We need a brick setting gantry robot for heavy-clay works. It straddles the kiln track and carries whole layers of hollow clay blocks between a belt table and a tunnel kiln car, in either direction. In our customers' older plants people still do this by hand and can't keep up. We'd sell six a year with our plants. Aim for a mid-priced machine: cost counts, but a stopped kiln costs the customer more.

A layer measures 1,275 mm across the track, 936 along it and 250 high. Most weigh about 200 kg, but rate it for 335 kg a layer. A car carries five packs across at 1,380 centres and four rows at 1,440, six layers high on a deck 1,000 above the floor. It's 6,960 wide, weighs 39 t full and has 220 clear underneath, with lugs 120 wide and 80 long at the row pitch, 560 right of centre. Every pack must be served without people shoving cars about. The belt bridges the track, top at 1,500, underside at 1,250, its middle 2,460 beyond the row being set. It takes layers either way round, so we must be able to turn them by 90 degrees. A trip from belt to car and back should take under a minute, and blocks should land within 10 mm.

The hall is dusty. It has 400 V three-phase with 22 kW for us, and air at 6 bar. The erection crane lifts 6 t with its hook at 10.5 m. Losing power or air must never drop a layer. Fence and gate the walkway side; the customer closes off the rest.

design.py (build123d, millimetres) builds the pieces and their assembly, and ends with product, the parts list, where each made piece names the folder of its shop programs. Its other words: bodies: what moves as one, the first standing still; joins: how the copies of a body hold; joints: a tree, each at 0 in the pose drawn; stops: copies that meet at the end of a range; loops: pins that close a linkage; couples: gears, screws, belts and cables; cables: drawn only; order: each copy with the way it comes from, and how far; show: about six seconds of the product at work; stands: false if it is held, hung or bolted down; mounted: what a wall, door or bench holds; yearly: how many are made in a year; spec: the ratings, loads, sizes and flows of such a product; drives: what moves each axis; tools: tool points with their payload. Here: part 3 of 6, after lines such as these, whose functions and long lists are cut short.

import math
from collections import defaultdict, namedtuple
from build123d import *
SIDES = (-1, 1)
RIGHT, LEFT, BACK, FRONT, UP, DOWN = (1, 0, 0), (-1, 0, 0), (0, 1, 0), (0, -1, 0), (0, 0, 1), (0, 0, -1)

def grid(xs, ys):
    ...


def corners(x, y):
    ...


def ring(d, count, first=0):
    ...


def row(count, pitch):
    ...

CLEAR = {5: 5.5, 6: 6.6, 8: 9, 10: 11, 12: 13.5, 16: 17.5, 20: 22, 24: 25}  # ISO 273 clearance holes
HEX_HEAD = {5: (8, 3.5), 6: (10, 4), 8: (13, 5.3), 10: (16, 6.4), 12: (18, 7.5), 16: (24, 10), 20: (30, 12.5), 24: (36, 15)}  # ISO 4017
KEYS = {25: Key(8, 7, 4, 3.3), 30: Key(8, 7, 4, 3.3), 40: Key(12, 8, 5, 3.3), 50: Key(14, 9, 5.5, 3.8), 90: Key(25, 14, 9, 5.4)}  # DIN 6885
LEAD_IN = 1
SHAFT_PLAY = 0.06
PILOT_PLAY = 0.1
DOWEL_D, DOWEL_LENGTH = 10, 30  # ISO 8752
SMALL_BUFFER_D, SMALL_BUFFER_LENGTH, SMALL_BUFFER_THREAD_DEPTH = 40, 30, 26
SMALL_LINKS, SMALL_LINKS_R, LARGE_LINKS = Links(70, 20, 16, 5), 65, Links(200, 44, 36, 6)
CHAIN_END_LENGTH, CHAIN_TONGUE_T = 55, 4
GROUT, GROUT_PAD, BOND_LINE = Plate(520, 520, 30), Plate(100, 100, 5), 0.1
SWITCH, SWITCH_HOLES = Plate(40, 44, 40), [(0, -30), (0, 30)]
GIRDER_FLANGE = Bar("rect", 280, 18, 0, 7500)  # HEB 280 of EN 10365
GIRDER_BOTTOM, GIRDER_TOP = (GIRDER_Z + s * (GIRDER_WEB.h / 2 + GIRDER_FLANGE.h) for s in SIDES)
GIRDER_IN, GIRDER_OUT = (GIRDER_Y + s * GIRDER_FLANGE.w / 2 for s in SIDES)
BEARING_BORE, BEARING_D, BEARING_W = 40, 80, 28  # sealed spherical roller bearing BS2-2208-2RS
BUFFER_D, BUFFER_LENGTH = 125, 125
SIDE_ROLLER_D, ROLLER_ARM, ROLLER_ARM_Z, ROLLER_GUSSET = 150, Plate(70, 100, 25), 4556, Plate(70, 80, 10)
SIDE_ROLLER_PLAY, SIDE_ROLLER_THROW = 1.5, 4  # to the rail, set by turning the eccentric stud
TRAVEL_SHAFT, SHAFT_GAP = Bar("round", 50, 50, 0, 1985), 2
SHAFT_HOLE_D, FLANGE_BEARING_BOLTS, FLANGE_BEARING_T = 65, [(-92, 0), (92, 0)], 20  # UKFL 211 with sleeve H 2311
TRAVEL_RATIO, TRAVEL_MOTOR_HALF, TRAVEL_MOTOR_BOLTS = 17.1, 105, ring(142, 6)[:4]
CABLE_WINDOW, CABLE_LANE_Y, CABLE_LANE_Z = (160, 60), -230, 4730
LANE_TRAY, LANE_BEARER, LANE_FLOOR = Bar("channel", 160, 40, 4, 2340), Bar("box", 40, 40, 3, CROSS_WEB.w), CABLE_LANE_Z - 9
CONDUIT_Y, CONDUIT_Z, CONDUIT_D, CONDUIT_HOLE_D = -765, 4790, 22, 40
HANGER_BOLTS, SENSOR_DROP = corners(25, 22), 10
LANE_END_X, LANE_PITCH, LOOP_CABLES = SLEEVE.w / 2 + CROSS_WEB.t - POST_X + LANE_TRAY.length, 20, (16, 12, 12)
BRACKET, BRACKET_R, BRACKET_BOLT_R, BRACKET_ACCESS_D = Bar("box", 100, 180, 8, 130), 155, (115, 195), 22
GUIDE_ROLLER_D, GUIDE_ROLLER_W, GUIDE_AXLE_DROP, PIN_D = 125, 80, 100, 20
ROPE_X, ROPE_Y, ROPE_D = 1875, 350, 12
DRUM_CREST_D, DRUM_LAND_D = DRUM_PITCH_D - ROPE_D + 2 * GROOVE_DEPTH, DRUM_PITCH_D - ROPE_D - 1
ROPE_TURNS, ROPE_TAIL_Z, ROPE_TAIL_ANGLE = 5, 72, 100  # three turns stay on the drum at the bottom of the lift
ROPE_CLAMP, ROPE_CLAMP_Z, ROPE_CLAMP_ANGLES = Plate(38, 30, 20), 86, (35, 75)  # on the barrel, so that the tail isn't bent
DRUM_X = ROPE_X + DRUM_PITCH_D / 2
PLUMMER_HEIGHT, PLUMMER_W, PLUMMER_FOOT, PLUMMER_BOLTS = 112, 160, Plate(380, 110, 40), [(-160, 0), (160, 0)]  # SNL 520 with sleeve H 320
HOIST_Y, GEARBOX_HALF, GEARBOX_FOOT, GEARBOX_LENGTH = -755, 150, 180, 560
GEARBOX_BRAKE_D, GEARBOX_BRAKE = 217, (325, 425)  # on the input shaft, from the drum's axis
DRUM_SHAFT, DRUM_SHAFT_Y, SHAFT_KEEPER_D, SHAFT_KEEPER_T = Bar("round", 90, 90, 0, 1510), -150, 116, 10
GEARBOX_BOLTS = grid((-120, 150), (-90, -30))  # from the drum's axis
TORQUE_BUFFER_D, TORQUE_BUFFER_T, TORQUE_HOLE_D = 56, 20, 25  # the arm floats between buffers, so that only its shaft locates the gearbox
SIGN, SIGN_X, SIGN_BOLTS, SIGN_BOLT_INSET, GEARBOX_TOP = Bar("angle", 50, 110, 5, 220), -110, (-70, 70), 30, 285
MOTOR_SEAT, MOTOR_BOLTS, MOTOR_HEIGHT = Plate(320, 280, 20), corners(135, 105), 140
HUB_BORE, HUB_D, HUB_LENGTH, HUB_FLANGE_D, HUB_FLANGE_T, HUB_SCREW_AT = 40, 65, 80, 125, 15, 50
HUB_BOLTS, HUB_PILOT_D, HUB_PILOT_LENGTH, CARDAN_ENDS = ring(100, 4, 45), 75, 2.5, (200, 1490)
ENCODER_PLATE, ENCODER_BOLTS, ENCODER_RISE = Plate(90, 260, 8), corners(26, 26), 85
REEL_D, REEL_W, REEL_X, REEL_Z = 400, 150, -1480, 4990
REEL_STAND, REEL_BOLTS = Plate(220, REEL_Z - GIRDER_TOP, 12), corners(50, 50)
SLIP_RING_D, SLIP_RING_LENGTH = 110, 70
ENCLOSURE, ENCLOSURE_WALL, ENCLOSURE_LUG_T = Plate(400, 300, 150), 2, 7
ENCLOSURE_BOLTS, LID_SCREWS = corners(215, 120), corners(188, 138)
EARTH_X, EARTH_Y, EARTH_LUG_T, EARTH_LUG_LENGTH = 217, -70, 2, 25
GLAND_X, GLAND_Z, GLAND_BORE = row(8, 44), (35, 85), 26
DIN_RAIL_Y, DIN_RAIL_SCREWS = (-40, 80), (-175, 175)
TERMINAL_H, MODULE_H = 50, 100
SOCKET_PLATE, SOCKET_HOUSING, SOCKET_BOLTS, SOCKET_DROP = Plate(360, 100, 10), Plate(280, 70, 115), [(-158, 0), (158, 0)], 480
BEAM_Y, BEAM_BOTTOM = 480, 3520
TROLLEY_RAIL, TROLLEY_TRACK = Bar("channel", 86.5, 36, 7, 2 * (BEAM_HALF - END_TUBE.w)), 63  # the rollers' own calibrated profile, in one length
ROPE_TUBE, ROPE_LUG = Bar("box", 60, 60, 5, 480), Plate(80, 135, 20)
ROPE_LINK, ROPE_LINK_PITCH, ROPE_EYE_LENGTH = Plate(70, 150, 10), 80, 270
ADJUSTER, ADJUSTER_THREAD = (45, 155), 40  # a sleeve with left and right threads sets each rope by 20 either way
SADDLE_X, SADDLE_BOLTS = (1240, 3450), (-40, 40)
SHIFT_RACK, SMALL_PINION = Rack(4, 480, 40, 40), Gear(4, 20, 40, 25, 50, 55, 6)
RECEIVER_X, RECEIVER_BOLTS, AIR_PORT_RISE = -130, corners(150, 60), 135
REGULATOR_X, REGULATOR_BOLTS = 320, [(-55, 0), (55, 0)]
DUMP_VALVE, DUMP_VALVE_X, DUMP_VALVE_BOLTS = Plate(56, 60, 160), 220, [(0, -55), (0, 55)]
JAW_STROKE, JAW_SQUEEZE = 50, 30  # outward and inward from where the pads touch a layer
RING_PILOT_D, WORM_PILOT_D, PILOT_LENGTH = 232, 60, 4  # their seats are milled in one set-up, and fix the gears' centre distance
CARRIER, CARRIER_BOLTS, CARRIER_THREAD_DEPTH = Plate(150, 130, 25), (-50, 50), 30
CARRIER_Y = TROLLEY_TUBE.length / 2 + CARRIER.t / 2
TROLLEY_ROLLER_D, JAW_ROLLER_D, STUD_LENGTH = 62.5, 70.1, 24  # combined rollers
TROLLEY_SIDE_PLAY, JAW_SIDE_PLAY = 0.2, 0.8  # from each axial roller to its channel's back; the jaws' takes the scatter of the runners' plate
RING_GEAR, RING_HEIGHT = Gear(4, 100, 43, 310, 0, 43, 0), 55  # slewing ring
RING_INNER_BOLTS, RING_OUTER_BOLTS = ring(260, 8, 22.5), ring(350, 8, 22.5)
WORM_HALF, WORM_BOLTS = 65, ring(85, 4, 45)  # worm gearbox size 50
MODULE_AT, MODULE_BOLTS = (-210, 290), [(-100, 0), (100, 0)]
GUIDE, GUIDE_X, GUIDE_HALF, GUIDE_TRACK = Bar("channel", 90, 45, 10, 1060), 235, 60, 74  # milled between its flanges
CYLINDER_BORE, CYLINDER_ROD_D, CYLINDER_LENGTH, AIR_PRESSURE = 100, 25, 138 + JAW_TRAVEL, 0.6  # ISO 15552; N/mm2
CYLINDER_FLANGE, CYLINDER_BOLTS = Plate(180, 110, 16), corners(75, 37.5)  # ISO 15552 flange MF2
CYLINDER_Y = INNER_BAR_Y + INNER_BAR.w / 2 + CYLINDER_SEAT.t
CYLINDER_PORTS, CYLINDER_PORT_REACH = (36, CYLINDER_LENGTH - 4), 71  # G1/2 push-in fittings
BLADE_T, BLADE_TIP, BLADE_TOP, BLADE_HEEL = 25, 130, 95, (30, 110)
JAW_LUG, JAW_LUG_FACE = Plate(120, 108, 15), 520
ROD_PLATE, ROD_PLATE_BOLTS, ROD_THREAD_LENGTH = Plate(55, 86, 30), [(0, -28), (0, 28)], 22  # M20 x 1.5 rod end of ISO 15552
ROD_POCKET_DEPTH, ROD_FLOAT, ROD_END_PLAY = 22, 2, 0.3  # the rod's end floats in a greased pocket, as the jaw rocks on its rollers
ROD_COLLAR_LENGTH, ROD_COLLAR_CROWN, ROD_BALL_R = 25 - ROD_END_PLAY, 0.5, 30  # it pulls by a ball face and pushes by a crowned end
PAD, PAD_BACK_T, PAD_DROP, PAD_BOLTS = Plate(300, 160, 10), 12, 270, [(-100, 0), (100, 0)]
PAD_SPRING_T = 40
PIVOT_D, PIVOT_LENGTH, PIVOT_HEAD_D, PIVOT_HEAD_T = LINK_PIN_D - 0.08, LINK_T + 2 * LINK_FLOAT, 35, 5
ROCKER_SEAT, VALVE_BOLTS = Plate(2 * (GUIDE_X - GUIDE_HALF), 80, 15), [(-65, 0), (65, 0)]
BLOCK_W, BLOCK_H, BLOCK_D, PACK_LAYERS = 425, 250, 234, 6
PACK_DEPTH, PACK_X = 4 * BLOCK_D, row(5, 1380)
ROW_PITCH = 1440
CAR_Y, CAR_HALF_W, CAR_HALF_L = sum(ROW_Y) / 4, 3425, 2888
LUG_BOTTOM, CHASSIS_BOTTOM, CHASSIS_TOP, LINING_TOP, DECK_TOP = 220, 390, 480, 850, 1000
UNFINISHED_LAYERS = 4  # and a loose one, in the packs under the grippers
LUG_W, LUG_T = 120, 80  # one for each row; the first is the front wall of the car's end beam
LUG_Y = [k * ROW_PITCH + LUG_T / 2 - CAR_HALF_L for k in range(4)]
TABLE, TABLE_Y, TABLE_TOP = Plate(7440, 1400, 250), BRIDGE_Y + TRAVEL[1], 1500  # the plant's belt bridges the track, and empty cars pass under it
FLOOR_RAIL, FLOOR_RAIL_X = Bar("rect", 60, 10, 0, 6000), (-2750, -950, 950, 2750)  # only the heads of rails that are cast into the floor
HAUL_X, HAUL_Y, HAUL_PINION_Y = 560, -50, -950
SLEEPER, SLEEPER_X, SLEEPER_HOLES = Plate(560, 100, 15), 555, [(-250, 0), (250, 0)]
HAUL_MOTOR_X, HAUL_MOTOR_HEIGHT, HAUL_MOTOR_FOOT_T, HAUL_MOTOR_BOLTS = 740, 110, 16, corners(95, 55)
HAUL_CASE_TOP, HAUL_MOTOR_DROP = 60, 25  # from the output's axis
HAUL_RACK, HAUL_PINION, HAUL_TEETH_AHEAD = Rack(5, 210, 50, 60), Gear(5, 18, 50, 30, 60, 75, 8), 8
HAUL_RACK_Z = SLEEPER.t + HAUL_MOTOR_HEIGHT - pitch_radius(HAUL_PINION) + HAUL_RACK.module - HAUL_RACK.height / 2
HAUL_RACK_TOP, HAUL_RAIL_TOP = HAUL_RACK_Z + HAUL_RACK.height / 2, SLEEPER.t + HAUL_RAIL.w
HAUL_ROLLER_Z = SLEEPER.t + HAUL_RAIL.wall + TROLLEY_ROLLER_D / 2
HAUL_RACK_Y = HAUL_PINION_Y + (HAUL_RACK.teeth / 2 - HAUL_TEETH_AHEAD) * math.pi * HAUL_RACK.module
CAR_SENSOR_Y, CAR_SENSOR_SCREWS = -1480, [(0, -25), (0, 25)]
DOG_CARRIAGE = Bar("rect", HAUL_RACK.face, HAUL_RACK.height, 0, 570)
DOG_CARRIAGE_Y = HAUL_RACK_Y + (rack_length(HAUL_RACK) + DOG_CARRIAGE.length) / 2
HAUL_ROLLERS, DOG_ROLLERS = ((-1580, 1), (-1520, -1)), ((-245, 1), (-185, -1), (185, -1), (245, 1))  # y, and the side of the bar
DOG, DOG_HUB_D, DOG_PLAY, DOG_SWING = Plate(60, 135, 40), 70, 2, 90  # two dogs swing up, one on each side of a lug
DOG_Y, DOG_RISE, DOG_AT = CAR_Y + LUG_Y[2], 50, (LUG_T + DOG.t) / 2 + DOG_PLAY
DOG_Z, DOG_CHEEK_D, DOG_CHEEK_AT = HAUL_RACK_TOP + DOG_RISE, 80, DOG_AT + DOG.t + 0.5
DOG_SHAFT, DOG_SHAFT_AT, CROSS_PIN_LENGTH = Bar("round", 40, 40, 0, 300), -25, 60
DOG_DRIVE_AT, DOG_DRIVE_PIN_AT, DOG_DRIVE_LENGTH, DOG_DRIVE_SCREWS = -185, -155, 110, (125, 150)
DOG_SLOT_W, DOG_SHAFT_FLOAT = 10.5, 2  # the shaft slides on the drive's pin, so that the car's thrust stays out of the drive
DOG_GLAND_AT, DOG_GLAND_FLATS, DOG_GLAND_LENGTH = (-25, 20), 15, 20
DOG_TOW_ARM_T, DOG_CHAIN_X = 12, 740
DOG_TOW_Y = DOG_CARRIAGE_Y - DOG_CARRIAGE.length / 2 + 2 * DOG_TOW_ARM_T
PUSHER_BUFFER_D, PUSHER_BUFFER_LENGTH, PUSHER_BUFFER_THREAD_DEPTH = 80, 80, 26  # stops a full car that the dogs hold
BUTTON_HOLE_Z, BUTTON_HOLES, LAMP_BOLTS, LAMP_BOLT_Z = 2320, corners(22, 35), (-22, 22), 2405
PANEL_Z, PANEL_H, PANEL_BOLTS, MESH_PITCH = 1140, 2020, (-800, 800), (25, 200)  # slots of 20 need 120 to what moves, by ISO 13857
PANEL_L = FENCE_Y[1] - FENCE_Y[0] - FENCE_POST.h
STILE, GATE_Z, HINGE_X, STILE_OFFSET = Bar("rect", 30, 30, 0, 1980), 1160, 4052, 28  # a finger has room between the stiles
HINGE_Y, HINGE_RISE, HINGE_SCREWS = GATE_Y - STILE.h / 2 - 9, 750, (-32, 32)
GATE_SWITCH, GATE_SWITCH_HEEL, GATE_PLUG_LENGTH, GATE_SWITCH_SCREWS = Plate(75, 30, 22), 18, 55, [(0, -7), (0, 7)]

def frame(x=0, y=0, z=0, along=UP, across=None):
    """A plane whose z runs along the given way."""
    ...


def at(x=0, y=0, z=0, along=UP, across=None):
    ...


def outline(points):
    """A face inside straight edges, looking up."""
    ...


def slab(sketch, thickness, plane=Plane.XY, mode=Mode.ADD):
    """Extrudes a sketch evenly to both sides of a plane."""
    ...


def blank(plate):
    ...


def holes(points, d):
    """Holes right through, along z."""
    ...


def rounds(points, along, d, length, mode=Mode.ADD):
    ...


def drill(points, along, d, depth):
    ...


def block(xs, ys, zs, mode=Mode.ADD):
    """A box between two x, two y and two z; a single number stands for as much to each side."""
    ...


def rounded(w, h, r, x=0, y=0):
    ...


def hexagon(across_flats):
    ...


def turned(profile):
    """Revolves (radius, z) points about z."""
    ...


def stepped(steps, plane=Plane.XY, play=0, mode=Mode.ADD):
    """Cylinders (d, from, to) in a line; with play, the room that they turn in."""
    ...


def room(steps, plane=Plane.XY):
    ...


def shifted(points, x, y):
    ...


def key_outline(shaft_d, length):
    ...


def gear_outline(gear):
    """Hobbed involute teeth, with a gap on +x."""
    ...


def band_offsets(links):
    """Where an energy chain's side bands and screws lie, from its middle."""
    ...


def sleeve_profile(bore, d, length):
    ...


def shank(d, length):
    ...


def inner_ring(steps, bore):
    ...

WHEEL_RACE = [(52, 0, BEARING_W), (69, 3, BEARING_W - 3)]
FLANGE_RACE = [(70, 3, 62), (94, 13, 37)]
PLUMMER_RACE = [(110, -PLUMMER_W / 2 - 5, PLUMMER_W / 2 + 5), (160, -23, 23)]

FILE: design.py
def make_wheel_bearing_inner():
    return inner_ring(WHEEL_RACE, BEARING_BORE)


def make_flange_bearing():
    t = FLANGE_BEARING_T
    with BuildPart() as piece:
        extrude(outline([(101, 17), (31, 56), (-31, 56), (-101, 17), (-101, -17), (-31, -56), (31, -56), (101, -17)]), t, dir=UP)
        rounds([(x, y, 0) for x, y in FLANGE_BEARING_BOLTS], UP, 40, t)
        turned([(0, 0), (65, 0), (65, t), (58, 43), (0, 43)])
        holes(FLANGE_BEARING_BOLTS, 19)
        room([*FLANGE_RACE, (70, 0, 3)])
    return piece.part


def make_flange_bearing_insert():
    return inner_ring(FLANGE_RACE, TRAVEL_SHAFT.w - SHAFT_PLAY)


def make_plummer_block():
    length, width, t = PLUMMER_FOOT
    with BuildPart() as piece:
        Cylinder(106, PLUMMER_W)
        chamfer(piece.edges().filter_by(GeomType.CIRCLE), 22)
        block(length / 2, (-PLUMMER_HEIGHT, t - PLUMMER_HEIGHT), width / 2)
        block(125, (-PLUMMER_HEIGHT, 50), 28)
        drill([(x, -PLUMMER_HEIGHT, 0) for x, _ in PLUMMER_BOLTS], BACK, 26, t)
        room(PLUMMER_RACE)
    return piece.part


def make_plummer_insert():
    return inner_ring(PLUMMER_RACE, DRUM_SHAFT.w - SHAFT_PLAY - 0.04)


COUPLING_SCREWS, COUPLING_SEAT = corners(42, 55), 25


def make_coupling_half(upper):
    """DIN 115 clamp coupling, 50 mm"""
    with BuildPart() as piece:
        Cylinder(65, 190)
        Hole((TRAVEL_SHAFT.w - SHAFT_PLAY) / 2)
        block(70, (-70, 0.5) if upper else (-0.5, 70), 100, Mode.SUBTRACT)
        if upper:
            block(KEYS[50].w / 2, (0, 25 + KEYS[50].hub_depth), 100, Mode.SUBTRACT)
            drill([(x, 0, z) for x, z in COUPLING_SCREWS], BACK, CLEAR[12], 70)
            drill([(x, COUPLING_SEAT, z) for x, z in COUPLING_SCREWS], BACK, 22, 70)
        else:
            drill([(x, 0, z) for x, z in COUPLING_SCREWS], FRONT, 12, 32)
    return piece.part


SIDE_ROLLER_RACE = [(60, -88, -53), (100, -80, -61)]


def make_side_roller_stud():
    with BuildPart() as piece:
        stepped([(50, -53, 0), *SIDE_ROLLER_RACE])
        rounds([(0, SIDE_ROLLER_THROW, 0)], UP, 24, 2 * ROLLER_ARM.t)
        extrude(frame(0, SIDE_ROLLER_THROW, 2 * ROLLER_ARM.t) * hexagon(10), 8, dir=DOWN, mode=Mode.SUBTRACT)
    return piece.part


def make_side_roller():
    with BuildPart() as piece:
        stepped([(SIDE_ROLLER_D, -88, -53.5)])
        chamfer(piece.edges().filter_by(GeomType.CIRCLE), 2)
        room(SIDE_ROLLER_RACE)
    return piece.part


def make_buffer():
    with BuildPart() as piece:
        stepped([(BUFFER_D, 0, BUFFER_LENGTH)])
        fillet(piece.edges().sort_by(Axis.Z)[-1], 12)
        shank(16, 20)
    return piece.part


def make_small_buffer():
    with BuildPart() as piece:
        stepped([(SMALL_BUFFER_D, 0, SMALL_BUFFER_LENGTH)])
        fillet(piece.edges().sort_by(Axis.Z)[-1], 4)
        shank(10, 20)
    return piece.part


def make_pusher_buffer():
    with BuildPart() as piece:
        stepped([(PUSHER_BUFFER_D, 0, PUSHER_BUFFER_LENGTH)])
        fillet(piece.edges().sort_by(Axis.Z)[-1], 4)
        shank(12, 20)
    return piece.part


def make_torque_buffer():
    with BuildPart() as piece:
        turned(sleeve_profile(CLEAR[16], TORQUE_BUFFER_D, TORQUE_BUFFER_T))
    return piece.part


def make_pad_spring():
    with BuildPart() as piece:
        blank(PAD._replace(t=PAD_SPRING_T))
    return piece.part


def make_guide_roller():
    # It turns on its own ball bearings, whose inner rings are drawn as one with it
    half = BRACKET.w / 2 - BRACKET.wall - 0.3
    with BuildPart() as piece:
        Cylinder(GUIDE_ROLLER_D / 2, GUIDE_ROLLER_W)
        chamfer(piece.edges().filter_by(GeomType.CIRCLE), 2)
        stepped([(36, -half, half)])
        Hole(PIN_D / 2)
    return piece.part


def combined_roller(d, stud, reach, play):
    # A radial roller with a settable axial one in its face, which reaches the channel's back; both turn on the stud, but are drawn as one with it
    with BuildPart() as piece:
        stepped([(d, 0.3 * reach, reach - 4)])
        chamfer(piece.edges().filter_by(GeomType.CIRCLE), 1.5)
        stepped([(0.6 * d, 0, reach - 3), (0.25 * d, 0, reach - play)])
        shank(stud, STUD_LENGTH)
    return piece.part


def make_trolley_roller():
    return combined_roller(TROLLEY_ROLLER_D, 20, BEAM_Y - TROLLEY_RAIL.wall - CARRIER_Y - CARRIER.t / 2, TROLLEY_SIDE_PLAY)


def make_jaw_roller():
    return combined_roller(JAW_ROLLER_D, 24, GUIDE_HALF - GUIDE.wall - BLADE_T / 2, JAW_SIDE_PLAY)


SLEWING_RACE = [(RING_GEAR.bore, 7, RING_HEIGHT), (RING_GEAR.bore + 12, 20, 32)]


def make_slewing_ring_gear():
    with BuildPart() as piece:
        extrude(gear_outline(RING_GEAR), RING_GEAR.face, dir=UP)
        room([*SLEWING_RACE, (RING_GEAR.bore, 0, 7)])
        drill([(x, y, 0) for x, y in RING_OUTER_BOLTS], UP, 12, 25)
    return piece.part


def make_slewing_ring_inner():
    with BuildPart() as piece:
        stepped([*SLEWING_RACE, (RING_PILOT_D - PILOT_PLAY, RING_HEIGHT, RING_HEIGHT + PILOT_LENGTH)])
        chamfer(piece.edges().sort_by(Axis.Z)[-1], LEAD_IN)
        Hole(110)
        drill([(x, y, RING_HEIGHT) for x, y in RING_INNER_BOLTS], DOWN, 12, 25)
    return piece.part


def make_rope_eye():
    with BuildPart() as piece:
        Cylinder(28, ROPE_LUG.t)
        rounds([(0, 20, 0)], BACK, 18, 15)
        stepped([(20, 35, ADJUSTER[0] + ADJUSTER_THREAD)], frame(along=BACK))
        Hole(PIN_D / 2 + 0.1)
    return piece.part


def make_rope_adjuster():
    """With a lock nut at each end."""
    (low, high), axis = ADJUSTER, frame(along=BACK)
    with BuildPart() as piece:
        stepped([(28, low, high)], axis)
        for start, length in ((low, 10), (low + 14, high - low - 28), (high - 10, 10)):
            extrude(axis.offset(start) * hexagon(HEX_HEAD[20][0]), length, dir=BACK)
        stepped([(20, low, high)], axis, mode=Mode.SUBTRACT)
    return piece.part


def make_rope_stud():
    with BuildPart() as piece:
        stepped([(20, ADJUSTER[1] - ADJUSTER_THREAD, ROPE_EYE_LENGTH), (26, ROPE_EYE_LENGTH - 100, ROPE_EYE_LENGTH)], frame(along=BACK))
    return piece.part


def make_rope_clamp():
    """z runs out from the barrel; its heel stands on the barrel, and its grooved nose presses the rope."""
    w, h, t = ROPE_CLAMP
    with BuildPart() as piece:
        block(w / 2, h / 2, (0.75 * ROPE_D, t))
        block((w / 4, w / 2), h / 2, (-2, t))
        drill([(-w, 0, -DRUM_LAND_D / 2)], RIGHT, DRUM_LAND_D, 2 * w)
        drill([(ROPE_TAIL_Z - ROPE_CLAMP_Z, -h, ROPE_D / 2 - 1)], BACK, ROPE_D, 2 * h)
        Hole(CLEAR[12] / 2)
    return piece.part


# ================================================================ Drives
def motor_housing(plane, d, length):
    """An IEC motor along the plane's z: flange, finned frame, brake and fan cowl, encoder cap, and the terminal box on +x."""
    fins = [p for k in range(16) for r, a in ((0.86, -4), (1, -2), (1, 2), (0.86, 4)) for p in ring(r * d, 1, 22.5 * k + a)]
    extrude(plane * outline(fins), 0.6 * length, dir=plane.z_dir)
    stepped([(1.14 * d, 0, 0.04 * length), (1.02 * d, 0.6 * length, 0.92 * length), (0.35 * d, 0.92 * length, length)], plane)
    with Locations(plane), Locations((0.58 * d, 0, 0.3 * length)):
        Box(0.4 * d, 0.56 * d, 0.3 * length)


def rotor_steps(start, frame_at, d, length):
    """Pinion shaft, armature and brake disc."""
    return [(0.14 * d, start, frame_at + 0.9 * length), (0.5 * d, frame_at + 0.12 * length, frame_at + 0.5 * length),
            (0.7 * d, frame_at + 0.68 * length, frame_at + 0.71 * length)]


def fitted_key(plane, shaft_d, middle, length):
    """The key of a bought shaft that lies along the plane's z, on its +x side."""
    seat = plane.from_local_coords((shaft_d / 2 - KEYS[shaft_d].shaft_depth, 0, middle))
    extrude(Plane(seat, x_dir=plane.z_dir, z_dir=plane.x_dir) * key_outline(shaft_d, length), KEYS[shaft_d].h)


def hollow_shaft(steps, bore, plane):
    with BuildPart() as piece:
        stepped(steps, plane)
        stepped([(bore, -200, 200)], plane, mode=Mode.SUBTRACT)
        with Locations(plane):
            Box(bore / 2 + KEYS[bore].hub_depth, KEYS[bore].w, 400, align=(Align.MIN, Align.CENTER, Align.CENTER), mode=Mode.SUBTRACT)
    return piece.part


ACROSS, ALONG, INWARD = frame(along=RIGHT, across=UP), frame(along=BACK, across=UP), frame(along=LEFT, across=UP)
TRAVEL_MOTOR, HOIST_MOTOR, WORM_MOTOR, HAUL_MOTOR = (240, 260, 560), (145, 310, 700), (62, 112, 270), (75, 145, 330)  # start, d, length
TRAVEL_OUTPUT, TRAVEL_ROTOR = [(70, -104, 104), (190, -25, 25)], rotor_steps(95.2, *TRAVEL_MOTOR)
HOIST_OUTPUT, HOIST_ROTOR = [(50, -120, 120), (170, -25, 25)], rotor_steps(85.2, *HOIST_MOTOR)
GEARBOX_OUTPUT, GEARBOX_INPUT = [(120, -GEARBOX_HALF, GEARBOX_HALF), (330, -50, 50)], [(80, 165.2, 285), (50, 285, 445), (170, 360, 372)]
WORM_OUTPUT, HAUL_OUTPUT = [(36, -50, WORM_HALF + PILOT_LENGTH), (80, -12, 12)], [(40, -50, 130), (104, -20, 20)]


def make_travel_gearmotor():
    with BuildPart() as piece:
        slab(rounded(220, 348, 25, 0, 66), 2 * TRAVEL_MOTOR_HALF, frame(along=RIGHT))
        motor_housing(frame(z=TRAVEL_MOTOR[0]), *TRAVEL_MOTOR[1:])
        room([*TRAVEL_OUTPUT, (70, -110, 110)], ACROSS)
        room([*TRAVEL_ROTOR, (30, 85, 96)])
        drill([(TRAVEL_MOTOR_HALF, y, z) for y, z in TRAVEL_MOTOR_BOLTS], LEFT, 12, 25)
    return piece.part


def make_travel_output():
    return hollow_shaft(TRAVEL_OUTPUT, TRAVEL_SHAFT.w, ACROSS)


def make_travel_rotor():
    with BuildPart() as piece:
        stepped(TRAVEL_ROTOR)
    return piece.part


def make_hoist_gearmotor():
    with BuildPart() as piece:
        slab(rounded(260, 250, 30, 0, -15), 210, frame(along=RIGHT))
        block(MOTOR_SEAT.w / 2, MOTOR_SEAT.h / 2, (-MOTOR_HEIGHT, 20 - MOTOR_HEIGHT))
        holes(MOTOR_BOLTS, CLEAR[16])
        stepped([(150, -118, 118)], ACROSS)
        stepped([(200, 120, HOIST_MOTOR[0])], ALONG)
        motor_housing(frame(y=HOIST_MOTOR[0], along=BACK, across=RIGHT), *HOIST_MOTOR[1:])
        room(HOIST_OUTPUT, ACROSS)
        room([*HOIST_ROTOR, (36, 75, 86)], ALONG)
    return piece.part

def make_hoist_output():
    with BuildPart() as piece:
        stepped([*HOIST_OUTPUT, (HUB_BORE - 0.02, -CARDAN_ENDS[0], CARDAN_ENDS[0])], ACROSS)
        for end in SIDES:
            fitted_key(ACROSS, HUB_BORE, end * (CARDAN_ENDS[0] - HUB_LENGTH / 2), 70)
    return piece.part


def make_hoist_rotor():
    with BuildPart() as piece:
        stepped(HOIST_ROTOR, ALONG)
    return piece.part


GEARBOX_FOOT_HOLES = [(x, s * y) for s in SIDES for x, y in GEARBOX_BOLTS]
GEARBOX_TOP_HOLES = [(s * (SIGN_X + x), s * (SIGN_BOLT_INSET - GEARBOX_HALF)) for s in SIDES for x in SIGN_BOLTS]


def make_hoist_gearbox():
    height, middle = GEARBOX_TOP + GEARBOX_FOOT, (GEARBOX_TOP - GEARBOX_FOOT) / 2
    with BuildPart() as piece:
        slab(rounded(GEARBOX_LENGTH, height, 25, -30, middle), 2 * GEARBOX_HALF, Plane.XZ)
        for side, x in grid(SIDES, (-205, -30, 145)):
            slab(rounded(150, height - 60, 20, x, middle), 70, Plane.XZ.offset(side * GEARBOX_HALF), Mode.SUBTRACT)
        stepped([(220, -GEARBOX_HALF, GEARBOX_HALF)], ALONG)
        stepped([(250, 300, GEARBOX_BRAKE[0]), (GEARBOX_BRAKE_D, *GEARBOX_BRAKE), (110, GEARBOX_BRAKE[1], 443)], INWARD)
        for side in SIDES:  # oil plugs
            extrude(frame(-205, side * (GEARBOX_HALF - 35), GEARBOX_TOP - 70, (0, side, 0)) * hexagon(32), 14, dir=(0, side, 0))
        room(GEARBOX_OUTPUT, ALONG)
        room([*GEARBOX_INPUT, (60, 155, 166)], INWARD)
        drill([(x, y, -GEARBOX_FOOT) for x, y in GEARBOX_FOOT_HOLES], UP, 16, 28)
        drill([(x, y, GEARBOX_TOP) for x, y in GEARBOX_TOP_HOLES], DOWN, 8, 18)
    return piece.part


def make_gearbox_output():
    return hollow_shaft(GEARBOX_OUTPUT, DRUM_SHAFT.w, ALONG)


def make_gearbox_input():
    end = DRUM_X - CARDAN_ENDS[1]
    with BuildPart() as piece:
        stepped([*GEARBOX_INPUT, (HUB_BORE - 0.02, end - HUB_LENGTH, end)], INWARD)
        fitted_key(INWARD, HUB_BORE, end - HUB_LENGTH / 2, 70)
    return piece.part


def make_cardan_shaft():
    half = (CARDAN_ENDS[1] - CARDAN_ENDS[0]) / 2
    with BuildPart() as piece:
        stepped([(50, -half, half), (62, 150, 400)])
        for end in SIDES:
            rounds([(0, 0, end * half)], (0, 0, -end), HUB_FLANGE_D, 10)
            rounds([(0, 0, end * half)], (0, 0, -end), 72, 130)
            rounds([(-42, 0, end * (half - 70))], RIGHT, 32, 84)
            rounds([(0, -42, end * (half - 70))], BACK, 32, 84)
            drill([(0, 0, end * half)], (0, 0, -end), HUB_PILOT_D, HUB_PILOT_LENGTH + 0.5)
        holes(HUB_BOLTS, CLEAR[10])
    return piece.part


def make_worm_gearmotor():
    with BuildPart() as piece:
        stepped([(116, -46, 46), (102, -WORM_HALF, WORM_HALF), (WORM_PILOT_D - PILOT_PLAY, -WORM_HALF - PILOT_LENGTH, WORM_HALF + PILOT_LENGTH)])
        rims = piece.edges().filter_by(GeomType.CIRCLE).sort_by(Axis.Z)
        chamfer([rims[0], rims[-1]], LEAD_IN)
        block(WORM_MOTOR[0], (-88, -15), 38)
        motor_housing(frame(WORM_MOTOR[0], -50, 0, RIGHT, FRONT), *WORM_MOTOR[1:])
        room(WORM_OUTPUT)
        for end in SIDES:
            drill([(x, y, end * WORM_HALF) for x, y in WORM_BOLTS], (0, 0, -end), 8, 18)
    return piece.part


def make_worm_output():
    with BuildPart() as piece:
        stepped([*WORM_OUTPUT, (SMALL_PINION.bore - 0.02, WORM_HALF, WORM_HALF + 79)])
        fitted_key(Plane.XY, SMALL_PINION.bore, WORM_HALF + 43.5, 70)
    return piece.part


def make_haulage_gearmotor():
    with BuildPart() as piece:
        slab(rounded(160, HAUL_CASE_TOP + HAUL_MOTOR_HEIGHT, 25, 5, (HAUL_CASE_TOP - HAUL_MOTOR_HEIGHT) / 2), 150, frame(along=RIGHT))
        block(110, 75, (-HAUL_MOTOR_HEIGHT, HAUL_MOTOR_FOOT_T - HAUL_MOTOR_HEIGHT))
        holes(HAUL_MOTOR_BOLTS, CLEAR[10])
        stepped([(100, -82, 0), (60, 0, 126)], INWARD)
        motor_housing(frame(0, -HAUL_MOTOR[0], -HAUL_MOTOR_DROP, FRONT), *HAUL_MOTOR[1:])
        room(HAUL_OUTPUT, INWARD)
    return piece.part


def make_haulage_output():
    end = HAUL_MOTOR_X - HAUL_X + HAUL_RACK.face / 2
    with BuildPart() as piece:
        stepped([*HAUL_OUTPUT, (HAUL_PINION.bore - 0.02, end - HAUL_PINION.length, end)], INWARD)
        fitted_key(INWARD, HAUL_PINION.bore, end - HAUL_PINION.length / 2, 70)
    return piece.part


DOG_OUTPUT = [(20, -40, 2), (50, -30, -20)]


def make_dog_drive():
    """z runs along the dogs' shaft, from the face of the case."""
    with BuildPart() as piece:
        extrude(rounded(DOG_CHEEK_D, DOG_CHEEK_D, 12), -DOG_DRIVE_LENGTH)
        block(DOG_CARRIAGE.w / 2, (-DOG_RISE, 10 - DOG_RISE), (-DOG_DRIVE_SCREWS[1] - 12, 0))
        extrude(frame(*DOG_GLAND_AT, -DOG_DRIVE_LENGTH) * hexagon(DOG_GLAND_FLATS), DOG_GLAND_LENGTH, dir=DOWN)
        drill([(0, -DOG_RISE, -z) for z in DOG_DRIVE_SCREWS], BACK, CLEAR[8], 10)
        room(DOG_OUTPUT)
    return piece.part


def make_dog_drive_output():
    floor, pin = DOG_SHAFT_AT - DOG_SHAFT.length / 2 - DOG_SHAFT_FLOAT - DOG_DRIVE_AT, DOG_DRIVE_PIN_AT - DOG_DRIVE_AT
    with BuildPart() as piece:
        stepped([*DOG_OUTPUT, (CROSS_PIN_LENGTH, 2, pin + 18)])
        drill([(0, 0, floor)], UP, DOG_SHAFT.w, pin + 18)
        drill([(CROSS_PIN_LENGTH / 2, 0, pin)], LEFT, DOWEL_D, CROSS_PIN_LENGTH)
    return piece.part


ENCODER_DISC = [(10, -1, 30), (44, 26, 30)]


def make_encoder():
    with BuildPart() as piece:
        extrude(rounded(64, 64, 5), 8)
        stepped([(58, 0, 60)])
        holes(ENCODER_BOLTS, CLEAR[5])
        room(ENCODER_DISC)
    return piece.part


def make_encoder_shaft():
    with BuildPart() as piece:
        stepped([*ENCODER_DISC, (20, -13, -1), (10, -28, -13)])
    return piece.part


CYLINDER_COVER_T, CYLINDER_FRONT = 40, CYLINDER_FLANGE.t + CYLINDER_LENGTH
BARREL_START, BARREL_END = CYLINDER_FLANGE.t + CYLINDER_COVER_T, CYLINDER_FRONT - CYLINDER_COVER_T
ROD_PLATE_FACE = JAW_LUG_FACE - JAW_LUG.t - CYLINDER_Y
ROD_SHOULDER = ROD_PLATE_FACE - ROD_END_PLAY - ROD_COLLAR_LENGTH


def make_clamp_cylinder():
    (w, side, t), nose = CYLINDER_FLANGE, CYLINDER_FRONT + 38
    with BuildPart() as piece:
        block(w / 2, side / 2, (0, t))
        holes(CYLINDER_BOLTS, 14)
        extrude(rounded(side - 4, side - 4, 18), CYLINDER_FRONT)
        for z in (t, BARREL_END):
            extrude(Plane.XY.offset(z) * rounded(side, side, 8), CYLINDER_COVER_T)
        stepped([(55, CYLINDER_FRONT, nose)])
        rounds([(0, 0, z) for z in CYLINDER_PORTS], RIGHT, 24, CYLINDER_PORT_REACH)
        stepped([(CYLINDER_BORE, BARREL_START, BARREL_END), (CYLINDER_ROD_D + 0.08, BARREL_END, nose)], mode=Mode.SUBTRACT)
    return piece.part


def make_piston_rod():
    crown = BARREL_END - JAW_STROKE
    with BuildPart() as piece:
        stepped([(CYLINDER_BORE - 0.1, BARREL_START + JAW_SQUEEZE, crown), (CYLINDER_ROD_D, crown, ROD_SHOULDER), (20, ROD_SHOULDER, ROD_SHOULDER + ROD_THREAD_LENGTH)])
    return piece.part


# ================================================================ Electrics and air
def lugs(points, d, t):
    """A mounting strip under a small unit."""
    xs, ys = zip(*points)
    extrude(rounded(max(xs) - min(xs) + 3 * d, max(ys) - min(ys) + 3 * d, d), t)
    holes(points, CLEAR[d])


def make_enclosure():
    # The rubber inserts that seal and grip the cables in the glands, the plugs of unused glands and the cover's gasket are left out
    (w, h, t), wall = ENCLOSURE, ENCLOSURE_WALL
    with BuildPart() as piece:
        extrude(rounded(w, h, 6), t)
        extrude(Plane.XY.offset(wall) * rounded(w - 2 * wall, h - 2 * wall, 4), t, mode=Mode.SUBTRACT)
        with Locations(*[(x, y, ENCLOSURE_LUG_T / 2) for x, y in ENCLOSURE_BOLTS]):
            Box(32, 30, ENCLOSURE_LUG_T)
        with Locations(*[(x, y, t - 10) for x, y in LID_SCREWS]):
            Box(21, 21, 20)
        rounds([(x, y, 0) for x, y in grid(DIN_RAIL_SCREWS, DIN_RAIL_Y)], UP, 14, 15)
        rounds([(x, 1 - h / 2, z) for x, z in grid(GLAND_X, GLAND_Z)], FRONT, 36, 26)
        holes(ENCLOSURE_BOLTS, CLEAR[8])
        drill([(x, wall - h / 2, z) for x, z in grid(GLAND_X, GLAND_Z)], FRONT, GLAND_BORE, 30)
        drill([(x, y, t) for x, y in LID_SCREWS], DOWN, 5, 15)
        drill([(x, y, 15) for x, y in grid(DIN_RAIL_SCREWS, DIN_RAIL_Y)], DOWN, 5, 13)
    return piece.part


def make_enclosure_cover():
    with BuildPart() as piece:
        extrude(rounded(ENCLOSURE.w, ENCLOSURE.h, 6), ENCLOSURE_WALL)
        holes(LID_SCREWS, CLEAR[5])
    return piece.part


def keyed_sockets(points):
    """Round sockets that look toward -y."""
    rounds(points, FRONT, 38, 25)
    drill([(x, y - 25, z) for x, y, z in points], BACK, 30, 18)
    for x, y, z in points:
        block((x - 2, x + 2), (y - 25, y), (z + 12, z + 17))


def make_supply_connector():
    w, h, t = SOCKET_HOUSING
    with BuildPart() as piece:
        lugs(SOCKET_BOLTS, 8, ENCLOSURE_LUG_T)
        extrude(rounded(w, h, 6), t)
        keyed_sockets([(x, -h / 2, GLAND_Z[1]) for x in GLAND_X[1:-1]])
    return piece.part


def make_floor_box():
    with BuildPart() as piece:
        lugs(grid(band_offsets(SMALL_LINKS), [0]), 5, CHAIN_TONGUE_T)
        extrude(rounded(90, 100, 6, 0, -57), 60)
        keyed_sockets([(x, -107, 30) for x in row(2, 44)])
    return piece.part


def make_chain_end(links):
    """The end bracket and first link of an energy chain; x runs from its screws toward the loop."""
    with BuildPart() as piece:
        block((-12, CHAIN_END_LENGTH), links.w / 2, (0, CHAIN_TONGUE_T))
        block((12, CHAIN_END_LENGTH), links.w / 2, (0, links.h))
        block((12, CHAIN_END_LENGTH), links.w / 2 - links.side, (CHAIN_TONGUE_T, links.h - CHAIN_TONGUE_T), Mode.SUBTRACT)
        holes(grid([0], band_offsets(links)), CLEAR[links.bolt])
    return piece.part


def make_earth_lug():
    with BuildPart() as piece:
        stepped([(13, 0, EARTH_LUG_T)])
        block((0, 14), 3, (0, EARTH_LUG_T))
        rounds([(EARTH_LUG_LENGTH, 0, 4)], LEFT, 7, 13)
        Hole(CLEAR[6] / 2)
    return piece.part


def din_rail(xs, w, h, depth):
    """Modules side by side on an EN 60715 rail."""
    with BuildPart() as piece:
        block(185, 17.5, (0, 2))
        with Locations(*[(x, 0, 2 + depth / 2) for x in xs]):
            Box(w, h, depth)
        holes(grid(DIN_RAIL_SCREWS, [0]), CLEAR[5])
    return piece.part


def make_terminal_strip():
    return din_rail(row(29, 11), 10, TERMINAL_H, 85)


def make_remote_io():
    return din_rail(row(13, 22), 20, MODULE_H, 75)


def make_brake_relays():
    return din_rail(row(7, 44), 42, MODULE_H, 85)


def make_power_supply():
    return din_rail([0], 160, MODULE_H, 110)


def make_limit_switch():
    with BuildPart() as piece:
        lugs(SWITCH_HOLES, 5, 6)
        extrude(rounded(SWITCH.w, SWITCH.h, 4), SWITCH.t)
    return piece.part


def make_car_sensor():
    """Finds the lugs of a car that has come in."""
    with BuildPart() as piece:
        lugs(CAR_SENSOR_SCREWS, 5, 4)
        stepped([(30, 0, 90)])
        extrude(Plane.XY.offset(50) * hexagon(36), 10, dir=UP)
    return piece.part


def make_gate_switch():
    (w, h, t), tail = GATE_SWITCH, GATE_SWITCH.w - GATE_SWITCH_HEEL
    with BuildPart() as piece:
        extrude(rounded(w, h, 4, w / 2 - GATE_SWITCH_HEEL), t)
        rounds([(tail, 0, t / 2)], RIGHT, 14, GATE_PLUG_LENGTH)
        holes(GATE_SWITCH_SCREWS, CLEAR[5])
        drill([(x, y, 6) for x, y in GATE_SWITCH_SCREWS], UP, 10, t)
    return piece.part


def make_gate_actuator():
    with BuildPart() as piece:
        extrude(rounded(STILE.w, STILE.h, 4), 6)
        block((-15, -7), 6, (0, GATE_SWITCH.t))
        rounds([(-10, 0, 15)], LEFT, 4, 50)
        holes(GATE_SWITCH_SCREWS, CLEAR[5])
    return piece.part


def make_top_switch():
    """Looks up at the front girder, and ends the lift before the beam meets the roller brackets."""
    with BuildPart() as piece:
        lugs(SWITCH_HOLES, 5, 6)
        extrude(rounded(SWITCH.w, SWITCH.h, 4), SWITCH.t)
        rounds([(0, SWITCH.h / 2, 26)], BACK, 20, 2)
    return piece.part


def make_air_inlet():
    with BuildPart() as piece:
        lugs(SWITCH_HOLES, 5, 6)
        extrude(rounded(44, 44, 4), 45)
        stepped([(20, 45, 55)])
        block(32, 7, (55, 70))
    return piece.part


def make_stop_button():
    with BuildPart() as piece:
        lugs(SWITCH_HOLES, 5, 6)
        extrude(rounded(66, 46, 6), 45)
        stepped([(24, 45, 60), (40, 60, 72)])
    return piece.part


def make_light_sensor():
    """Looks down past the end of the lift beam, and stops the lowering if anything stands there."""
    with BuildPart() as piece:
        extrude(rounded(70, 64, 6), 40)
        rounds([(0, 32, 20)], BACK, 24, 8)
        drill([(x, y, 0) for x, y in HANGER_BOLTS], UP, 8, 15)
    return piece.part


def make_signal_lamp():
    with BuildPart() as piece:
        block(32, (0, 20), (-10, 15))
        stepped([(10, 15, 125), (34, 125, 145), (40, 145, 195), (38, 195, 198), (40, 198, 248), (36, 248, 255)], frame(y=10))
        drill([(x, 0, 0) for x in LAMP_BOLTS], BACK, 5, 12)
    return piece.part


def make_conduit_clip():
    """x runs forward from the edge of the girder's flange, y up from its top."""
    x, y, under = -CONDUIT_Y - GIRDER_OUT, CONDUIT_Z - GIRDER_TOP, -GIRDER_FLANGE.h - 5
    with BuildPart() as piece:
        slab(outline([(-20, 5), (8, 5), (x + 4, y + 10), (x - 10, y + 4), (0, under), (-20, under)]), 24)
        rounds([(x, y, -12)], UP, CONDUIT_D + 9, 24)
        block((-25, 0), (-GIRDER_FLANGE.h, 0), 15, Mode.SUBTRACT)
        holes([(x, y)], CONDUIT_D + 1)
    return piece.part


def make_strain_relief():
    """Grips the edge of a channel's wall, which lies at x < 0 under z = 0, and the three lines of the hanging loop."""
    with BuildPart() as piece:
        block((-24, 6), 31, (-10, 22))
        block((-25, 0), 32, (-LANE_TRAY.wall, 0), Mode.SUBTRACT)
        for y, d in zip(row(3, LANE_PITCH), LOOP_CABLES):
            drill([(6, y, CABLE_LANE_Z - LANE_FLOOR)], LEFT, d, 30)
    return piece.part


def make_cable_saddle():
    with BuildPart() as piece:
        lugs(grid(SADDLE_BOLTS, [0]), 5, 10)
        block(25, 14, (0, 34))
        drill([(-30, 0, 22)], RIGHT, 12, 60)
    return piece.part


def make_cable_reel():
    with BuildPart() as piece:
        stepped([(REEL_D, 0, 30), (REEL_D - 60, 30, REEL_W - 30), (REEL_D, REEL_W - 30, REEL_W), (SLIP_RING_D, REEL_W, REEL_W + SLIP_RING_LENGTH)])
        drill([(x, y, 0) for x, y in ring(REEL_D - 70, 12)], UP, 18, 6)
        drill([(x, y, 0) for x, y in REEL_BOLTS], UP, 10, 20)
    return piece.part


def make_air_receiver():
    with BuildPart() as piece:
        stepped([(160, -280, 280)], frame(z=AIR_PORT_RISE, along=RIGHT))
        fillet(piece.edges().filter_by(GeomType.CIRCLE), 50)
        for x in (-150, 150):
            block((x - 15, x + 15), 75, (0, 5))
            block((x - 12, x + 12), 42, (0, 75))
        drill([(x, y, 0) for x, y in RECEIVER_BOLTS], UP, CLEAR[8], 5)
    return piece.part


def make_filter_regulator():
    with BuildPart() as piece:
        lugs(REGULATOR_BOLTS, 8, 5)
        stepped([(50, 5, 105), (34, 165, 225)])
        block(30, 30, (105, 165))
        rounds([(0, -30, AIR_PORT_RISE)], FRONT, 44, 22)
    return piece.part


def make_dump_valve():
    w, h, t = DUMP_VALVE
    with BuildPart() as piece:
        lugs(DUMP_VALVE_BOLTS, 8, 5)
        extrude(rounded(w, h, 4), t)
        stepped([(24, t, t + 45)])  # silencer
    return piece.part


def make_drive_module():
    with BuildPart() as piece:
        lugs(MODULE_BOLTS, 8, 5)
        extrude(rounded(170, 110, 8), 90)
        with Locations(*[(x, 0, 95) for x in row(8, 18)]):
            Box(4, 100, 10)
    return piece.part


def make_clamp_valve():
    with BuildPart() as piece:
        lugs(VALVE_BOLTS, 8, 5)
        extrude(rounded(100, 76, 4), 100)
    return piece.part


def hinge_leaf(side):
    block((side * 9.5, side * (STILE_OFFSET + 14)), (5, 9), 50)
    drill([(side * STILE_OFFSET, 5, z) for z in HINGE_SCREWS], BACK, CLEAR[5], 4)


def make_hinge_fixed():
    with BuildPart() as piece:
        hinge_leaf(1)
        stepped([(17, -50, -30), (8, -30, 30), (17, 30, 50)])
        for zs in ((-50, -30), (30, 50)):
            block((3, 10), (5, 9), zs)
    return piece.part


def make_hinge_moving():
    with BuildPart() as piece:
        hinge_leaf(-1)
        Cylinder(8.5, 59.8)
        block((-10, -3), (5, 9), 29.9)
        Hole(4.04)
    return piece.part


def make_mesh_panel():
    """x runs along the fence, y up, z outward from the line of its bolts."""
    (across, up), wire = MESH_PITCH, 5
    w, h = (across - wire) / 2, (up - wire) / 2
    meshes = [Wire.make_polygon([(x - w, y - h), (x - w, y + h), (x + w, y + h), (x + w, y - h)])
              for x, y in grid(row(PANEL_L // across, across), row(PANEL_H // up, up))]
    with BuildPart() as piece:
        for end in SIDES:
            block((end * PANEL_L / 2, end * (PANEL_L / 2 - 8)), PANEL_H / 2, (-14, 25))
        drill([(-PANEL_L / 2, y, 0) for y in PANEL_BOLTS], RIGHT, CLEAR[6], PANEL_L)
        extrude(Plane.XY.offset(25 - wire / 2) * Face(Wire.make_rect(PANEL_L, PANEL_H), meshes), wire, dir=UP, clean=False)
    return piece.part


# ================================================================ The work: blocks and their kiln car
def blocks(layers):
    """Layers of perforated blocks, three wide and four deep, with their holes along z."""
    tongue = [(0, 0), (0, 14), (10, 22), (10, 40), (0, 48)]
    side = [(u, BLOCK_H * k / 4 + v) for k in range(4 * layers) for u, v in tongue] + [(0, layers * BLOCK_H)]
    half = 1.5 * BLOCK_W - 5
    edge = [(half + u, v) for u, v in side] + [(u - half - 5, v) for u, v in side[::-1]]
    cuts = []
    for column, layer in grid(range(3), range(layers)):
        x, foot = (column - 1) * BLOCK_W, layer * BLOCK_H
        for k, u in enumerate(row(9, 42)):
            for v in row(2 + k % 2, 76):
                grip = (u, v) in ((-84, 38), (84, -38))
                shape = [(-18, -11), (-18, 11), (18, 11), (18, -11)] if grip else [(-8, 0), (0, 28), (8, 0), (0, -28)]
                cuts.append(shifted(shape, x + u, foot + BLOCK_H / 2 + v))
        if layer:
            cuts.append(shifted([(-190, -3), (-190, 3), (190, 3), (190, -3)], x, foot))
        if column:
            seam = [(10 * (k % 2) - 5, 5 + 30 * k) for k in range(9)]
            cuts.append(shifted(shifted(seam, -6, 0) + shifted(seam[::-1], 6, 0), x - BLOCK_W / 2, foot))
    with BuildPart() as piece:
        slab(Face(Wire.make_polygon(edge), [Wire.make_polygon(cut) for cut in cuts]), PACK_DEPTH)
    return piece.part


def make_block_pack():
    return blocks(PACK_LAYERS)


def make_unfinished_pack():
    return blocks(UNFINISHED_LAYERS)


def make_block_layer():
    return blocks(1)


CAR_WHEELS, CAR_WHEEL_D = grid((FLOOR_RAIL_X[0], FLOOR_RAIL_X[-1]), row(4, 1400)), 360
CAR_AXLE_Z = FLOOR_RAIL.h + CAR_WHEEL_D / 2


def make_car_chassis():
    with BuildPart() as piece:
        block(CAR_HALF_W, CAR_HALF_L, (CHASSIS_BOTTOM, CHASSIS_TOP))
        for s in SIDES:
            block((s * CAR_HALF_W, s * (CAR_HALF_W + 10)), CAR_HALF_L, (200, CHASSIS_TOP))  # sand-seal skirts
            block((s * 2480, s * 2840), CAR_HALF_L, (CAR_AXLE_Z, CHASSIS_BOTTOM))
            block(1100, (s * CAR_HALF_L, s * (CAR_HALF_L - 700)), (LUG_BOTTOM, CHASSIS_BOTTOM))
            block(CAR_HALF_W, (s * CAR_HALF_L, s * (CAR_HALF_L + 30)), (CHASSIS_BOTTOM, CHASSIS_BOTTOM + 25))
        pocket = LUG_Y[0] + LUG_T / 2
        block((HAUL_X - LUG_W / 2, HAUL_X + DOG.h + 20), (pocket, pocket + LUG_T), (LUG_BOTTOM, CHASSIS_BOTTOM), Mode.SUBTRACT)
        flank = [(-LUG_W / 2, LUG_T / 2), (DOG.w / 2, LUG_T / 2), (LUG_W / 2, LUG_T / 2 - 10)]  # tapered where the dogs swing in
        for y in LUG_Y[1:]:
            extrude(frame(HAUL_X, y, LUG_BOTTOM) * outline(flank + [(u, -v) for u, v in flank[::-1]]), CHASSIS_BOTTOM - LUG_BOTTOM, dir=UP)
        drill([(x - 45, y, CAR_AXLE_Z) for x, y in CAR_WHEELS], RIGHT, CAR_WHEEL_D + 20, 90)
        drill([(x - 80, y, CAR_AXLE_Z) for x, y in CAR_WHEELS], RIGHT, 70, 160)
    return piece.part


def make_car_wheel():
    with BuildPart() as piece:
        stepped([(CAR_WHEEL_D, -42, 42), (CAR_WHEEL_D + 16, -42, -31), (CAR_WHEEL_D + 16, 31, 42), (69.9, -79.8, 79.8)])
    return piece.part


def make_car_lining():
    """Three courses of refractory with their joints."""
    with BuildPart() as piece:
        for low, high, out, count in ((CHASSIS_TOP, 595, 0, 10), (595, 767, 10, 21), (767, LINING_TOP, 55, 12)):
            x, y = CAR_HALF_W + out, CAR_HALF_L - 30 + out / 2
            front = [(-x, -y)] + [p for u in row(count - 1, 2 * x / count) for p in ((u - 6, -y), (u, 12 - y), (u + 6, -y))]
            right = [(x, -y)] + [p for v in row(count - 1, 2 * y / count) for p in ((x, v - 6), (x - 12, v), (x, v + 6))]
            slab(outline(front + right + [(-u, -v) for u, v in front + right]), high - low, Plane.XY.offset((low + high) / 2))
    return piece.part


def make_grouping_table():
    w, h, t = TABLE
    with BuildPart() as piece:
        slab(rounded(w, t - 50, t / 2 - 30, 0, TABLE_TOP - t / 2 + 25), h - 100, Plane.XZ)  # belt
        for end in SIDES:
            ys = (end * (h / 2 - 50), end * h / 2)
            block(w / 2, ys, (TABLE_TOP - t, TABLE_TOP - 10))
            for s in SIDES:
                block((s * (w / 2 - 100), s * w / 2), ys, (0, TABLE_TOP - t))
    return piece.part


def make_deck_blocks():
    """A row of hollow setting blocks, with their flues along z."""
    height, pitch, depth = DECK_TOP - LINING_TOP, 328, PACK_DEPTH + 120
    flues = sorted([(x, 76) for x in row(21, pitch)] + [(x, 48) for x in row(20, pitch)])
    arches = [(x + u, v) for x, w in flues for u, v in ((-w, 0), (-w, 80), (10 - w, 100), (30 - w, 110), (w - 30, 110), (w - 10, 100), (w, 80), (w, 0))]
    end = 10.5 * pitch
    with BuildPart() as piece:
        slab(outline([(-end, height), (-end, 110), (48 - end, 90), (48 - end, 0), *arches, (end - 48, 0), (end - 48, 90), (end, 110), (end, height)]), depth)
        holes([(x + s * 96, 120) for x, s in grid(row(21, pitch), SIDES)], 24)
    return piece.part


# ================================================================ Where each copy goes, and in which order
PLACES, BODIES = defaultdict(list), defaultdict(list)
JOINS, JOINTS, COUPLES, LOOPS, STOPS, DRIVES, TOOLS, MOUNTED = ([] for _ in range(8))
BODIES["portal"] = []
IDLERS = defaultdict(dict)  # for each axis, the wheels that it rolls on and their diameters


class Group:
    """A sub-assembly: gives each copy its place, its body, its joins and its step."""

    def __init__(self, name, body, origin=Location()):
        self.name, self.body, self.origin, self.steps = name, body, origin, []

    def point(self, x, y, z):
        return [round(v, 3) for v in (self.origin * Pos(x, y, z)).position]

    def way(self, direction):
        return [round(a - b, 3) for a, b in zip(self.point(*direction), self.point(0, 0, 0))]

    def copy(self, piece, place, body=None):
        PLACES[piece].append(self.origin * place)
        name = f"{piece}-{len(PLACES[piece])}"
        BODIES[body or self.body].append(name)
        return name

    def step(self, names, come, travel, then=()):
        """then: the further moves that would take the copies out of the frame."""
        path = [self.way(tuple(move)) for move in (Vector(come) * travel, *then)]
        self.steps.append({"put": names, "path": path} if then else {"put": names, "from": self.way(come), "travel": travel})
        return names

    def put(self, piece, place, come=UP, travel=300, body=None, then=(), **joins):
        name, = self.step([self.copy(piece, place, body)], come, travel, then)
        JOINS.extend([name, other, kind] for kind, others in joins.items() for other in others)
        return name

    def unit(self, parts, place, come=UP, travel=300, then=()):
        """The fixed and the moving parts of a bought unit, as {piece: body}."""
        return self.step([self.copy(piece, place, body) for piece, body in parts.items()], come, travel, then)

    def screws(self, piece, plane, points=((0, 0),), body=None, travel=70, then=()):
        """Screws whose heads bear on a plane. All that have no lock nut go in with thread locker."""
        return self.step([self.copy(piece, Location(plane) * Pos(x, y), body) for x, y in points], tuple(plane.z_dir), travel, then)

    def pins(self, plane, points, mate, length=DOWEL_LENGTH, body=None):
        """Spring pins with their middles on a plane."""
        for x, y in points:
            self.put(f"Spring pin {DOWEL_D}x{length}", Location(plane) * Pos(x, y, -length / 2), tuple(plane.z_dir), 120, body, press=[mate])

    def mount(self, group, come=UP, travel=500, then=()):
        self.steps.append({"group": group.name, "steps": group.steps})
        self.step(["@" + group.name], come, travel, then)

    def lock(self, piece, hub, bore, height, length, body=None):
        """A set screw on the key in a hub."""
        top = bore / 2 - KEYS[bore].shaft_depth + KEYS[bore].h + length
        self.screws(piece, Plane(hub * at(top, 0, height, RIGHT)), body=body, travel=30)

    def pivot(self, x, y, z, come, body=None):
        """A bush through the link whose middle is at z, and the screw that holds it tight."""
        head = frame(x, y, z, come).offset(PIVOT_LENGTH / 2)
        self.put("Pivot bush", Location(head) * Rot(180, 0, 0), come, 40, body)
        self.screws("Cap screw M12x35", head.offset(PIVOT_HEAD_T), body=body)

    def joint(self, name, kind, on, where, axis, moves=None, **more):
        JOINTS.append({"name": name, "type": kind, "on": on, "moves": moves or name, "at": self.point(*where), "axis": self.way(axis), **more})


def couple(follows, drive, ratio, between, **more):
    COUPLES.append({"follows": follows, "drive": drive, "ratio": ratio, "between": between, **more})


def per_mm(radius):
    """Degrees that a wheel turns for each millimetre rolled."""
    return math.degrees(1 / radius)


def stand_on_grout(site, groups, spots, grout=("Grout pad", GROUT_PAD), anchor="Anchor M12", pattern=((0, 0),)):
    beds = [site.put(grout[0], at(*spot, grout[1].t / 2)) for spot in spots]
    MOUNTED.extend(beds)
    for group in groups:
        site.mount(group)
    for bed, spot in zip(beds, spots):  # the anchors are bonded deep in the hall floor, not in the grout, which is poured after levelling
        JOINS.extend([name, bed, "glue"] for name in site.screws(anchor, Plane.XY, shifted(pattern, *spot), travel=120))


def fit_chain_end(group, place, screw, size="Small", links=SMALL_LINKS):
    group.put(f"{size} chain end", place, facing(place), 60)
    group.screws(screw, Plane(place).offset(CHAIN_TONGUE_T), grid([0], band_offsets(links)))


def build_pusher():
    """Returns the group and its rack."""
    pusher, shaft = Group("pusher", "pusher", BEDDED), at(HAUL_X, DOG_Y, DOG_Z, BACK)
    rack = pusher.put("Haulage rack", at(HAUL_X, HAUL_RACK_Y, HAUL_RACK_Z, BACK))
    carriage = pusher.put("Dog carriage", at(HAUL_X, DOG_CARRIAGE_Y, HAUL_RACK_Z, BACK), BACK, weld=[rack])
    for end in SIDES:
        pusher.put("Dog cheek", shaft * Pos(0, 0, end * DOG_CHEEK_AT), weld=[carriage])
    pusher.put("Dog tow arm", at(HAUL_X, DOG_TOW_Y, HAUL_RACK_TOP, FRONT), weld=[carriage])
    for middle, rollers in ((HAUL_RACK_Y, HAUL_ROLLERS), (DOG_CARRIAGE_Y, DOG_ROLLERS)):
        for y, s in rollers:
            pusher.screws("Trolley roller", frame(HAUL_X + s * HAUL_RACK.face / 2, middle + y, HAUL_ROLLER_Z, (s, 0, 0)))
    for end in SIDES:
        pusher.put("Pusher dog", shaft * Pos(0, 0, end * DOG_AT), body="dogs")
    axle = pusher.put("Dog shaft", shaft * Pos(0, 0, DOG_SHAFT_AT), BACK, 400, "dogs")
    motor = pusher.unit({"Dog drive": None, "Dog drive output": "dogs"}, shaft * Pos(0, 0, DOG_DRIVE_AT), FRONT, 45, [(0, 0, 300)])
    pusher.screws("Cap screw M8x20", frame(HAUL_X, DOG_Y + DOG_DRIVE_AT, HAUL_RACK_TOP + 10), [(0, -y) for y in DOG_DRIVE_SCREWS], travel=200)
    for stations, mate in (([DOG_DRIVE_PIN_AT], motor[1]), ([-DOG_AT, DOG_AT], axle)):
        pusher.pins(frame(HAUL_X, DOG_Y, DOG_Z, RIGHT), grid(stations, [0]), mate, CROSS_PIN_LENGTH, "dogs")
    fit_chain_end(pusher, at(DOG_CHAIN_X, DOG_TOW_Y, SLEEPER.t + 2 * SMALL_LINKS_R, UP, BACK), "Cap screw M5x12")
    # With its dogs up the pusher takes the car along; it runs alone once they are down
    pusher.joint("car index", "slide", "portal", (HAUL_X, HAUL_RACK_Y, HAUL_RACK_Z), BACK, "pusher", range=[-ROW_PITCH, 0], after={"dogs": DOG_SWING})
    pusher.joint("dogs", "hinge", "pusher", (HAUL_X, DOG_Y, DOG_Z), BACK, range=[0, DOG_SWING])
    DRIVES.append({"joint": "dogs", "by": motor, "rated": 10, "peak": 25, "speed": 90, "brake": True})
    return pusher, rack
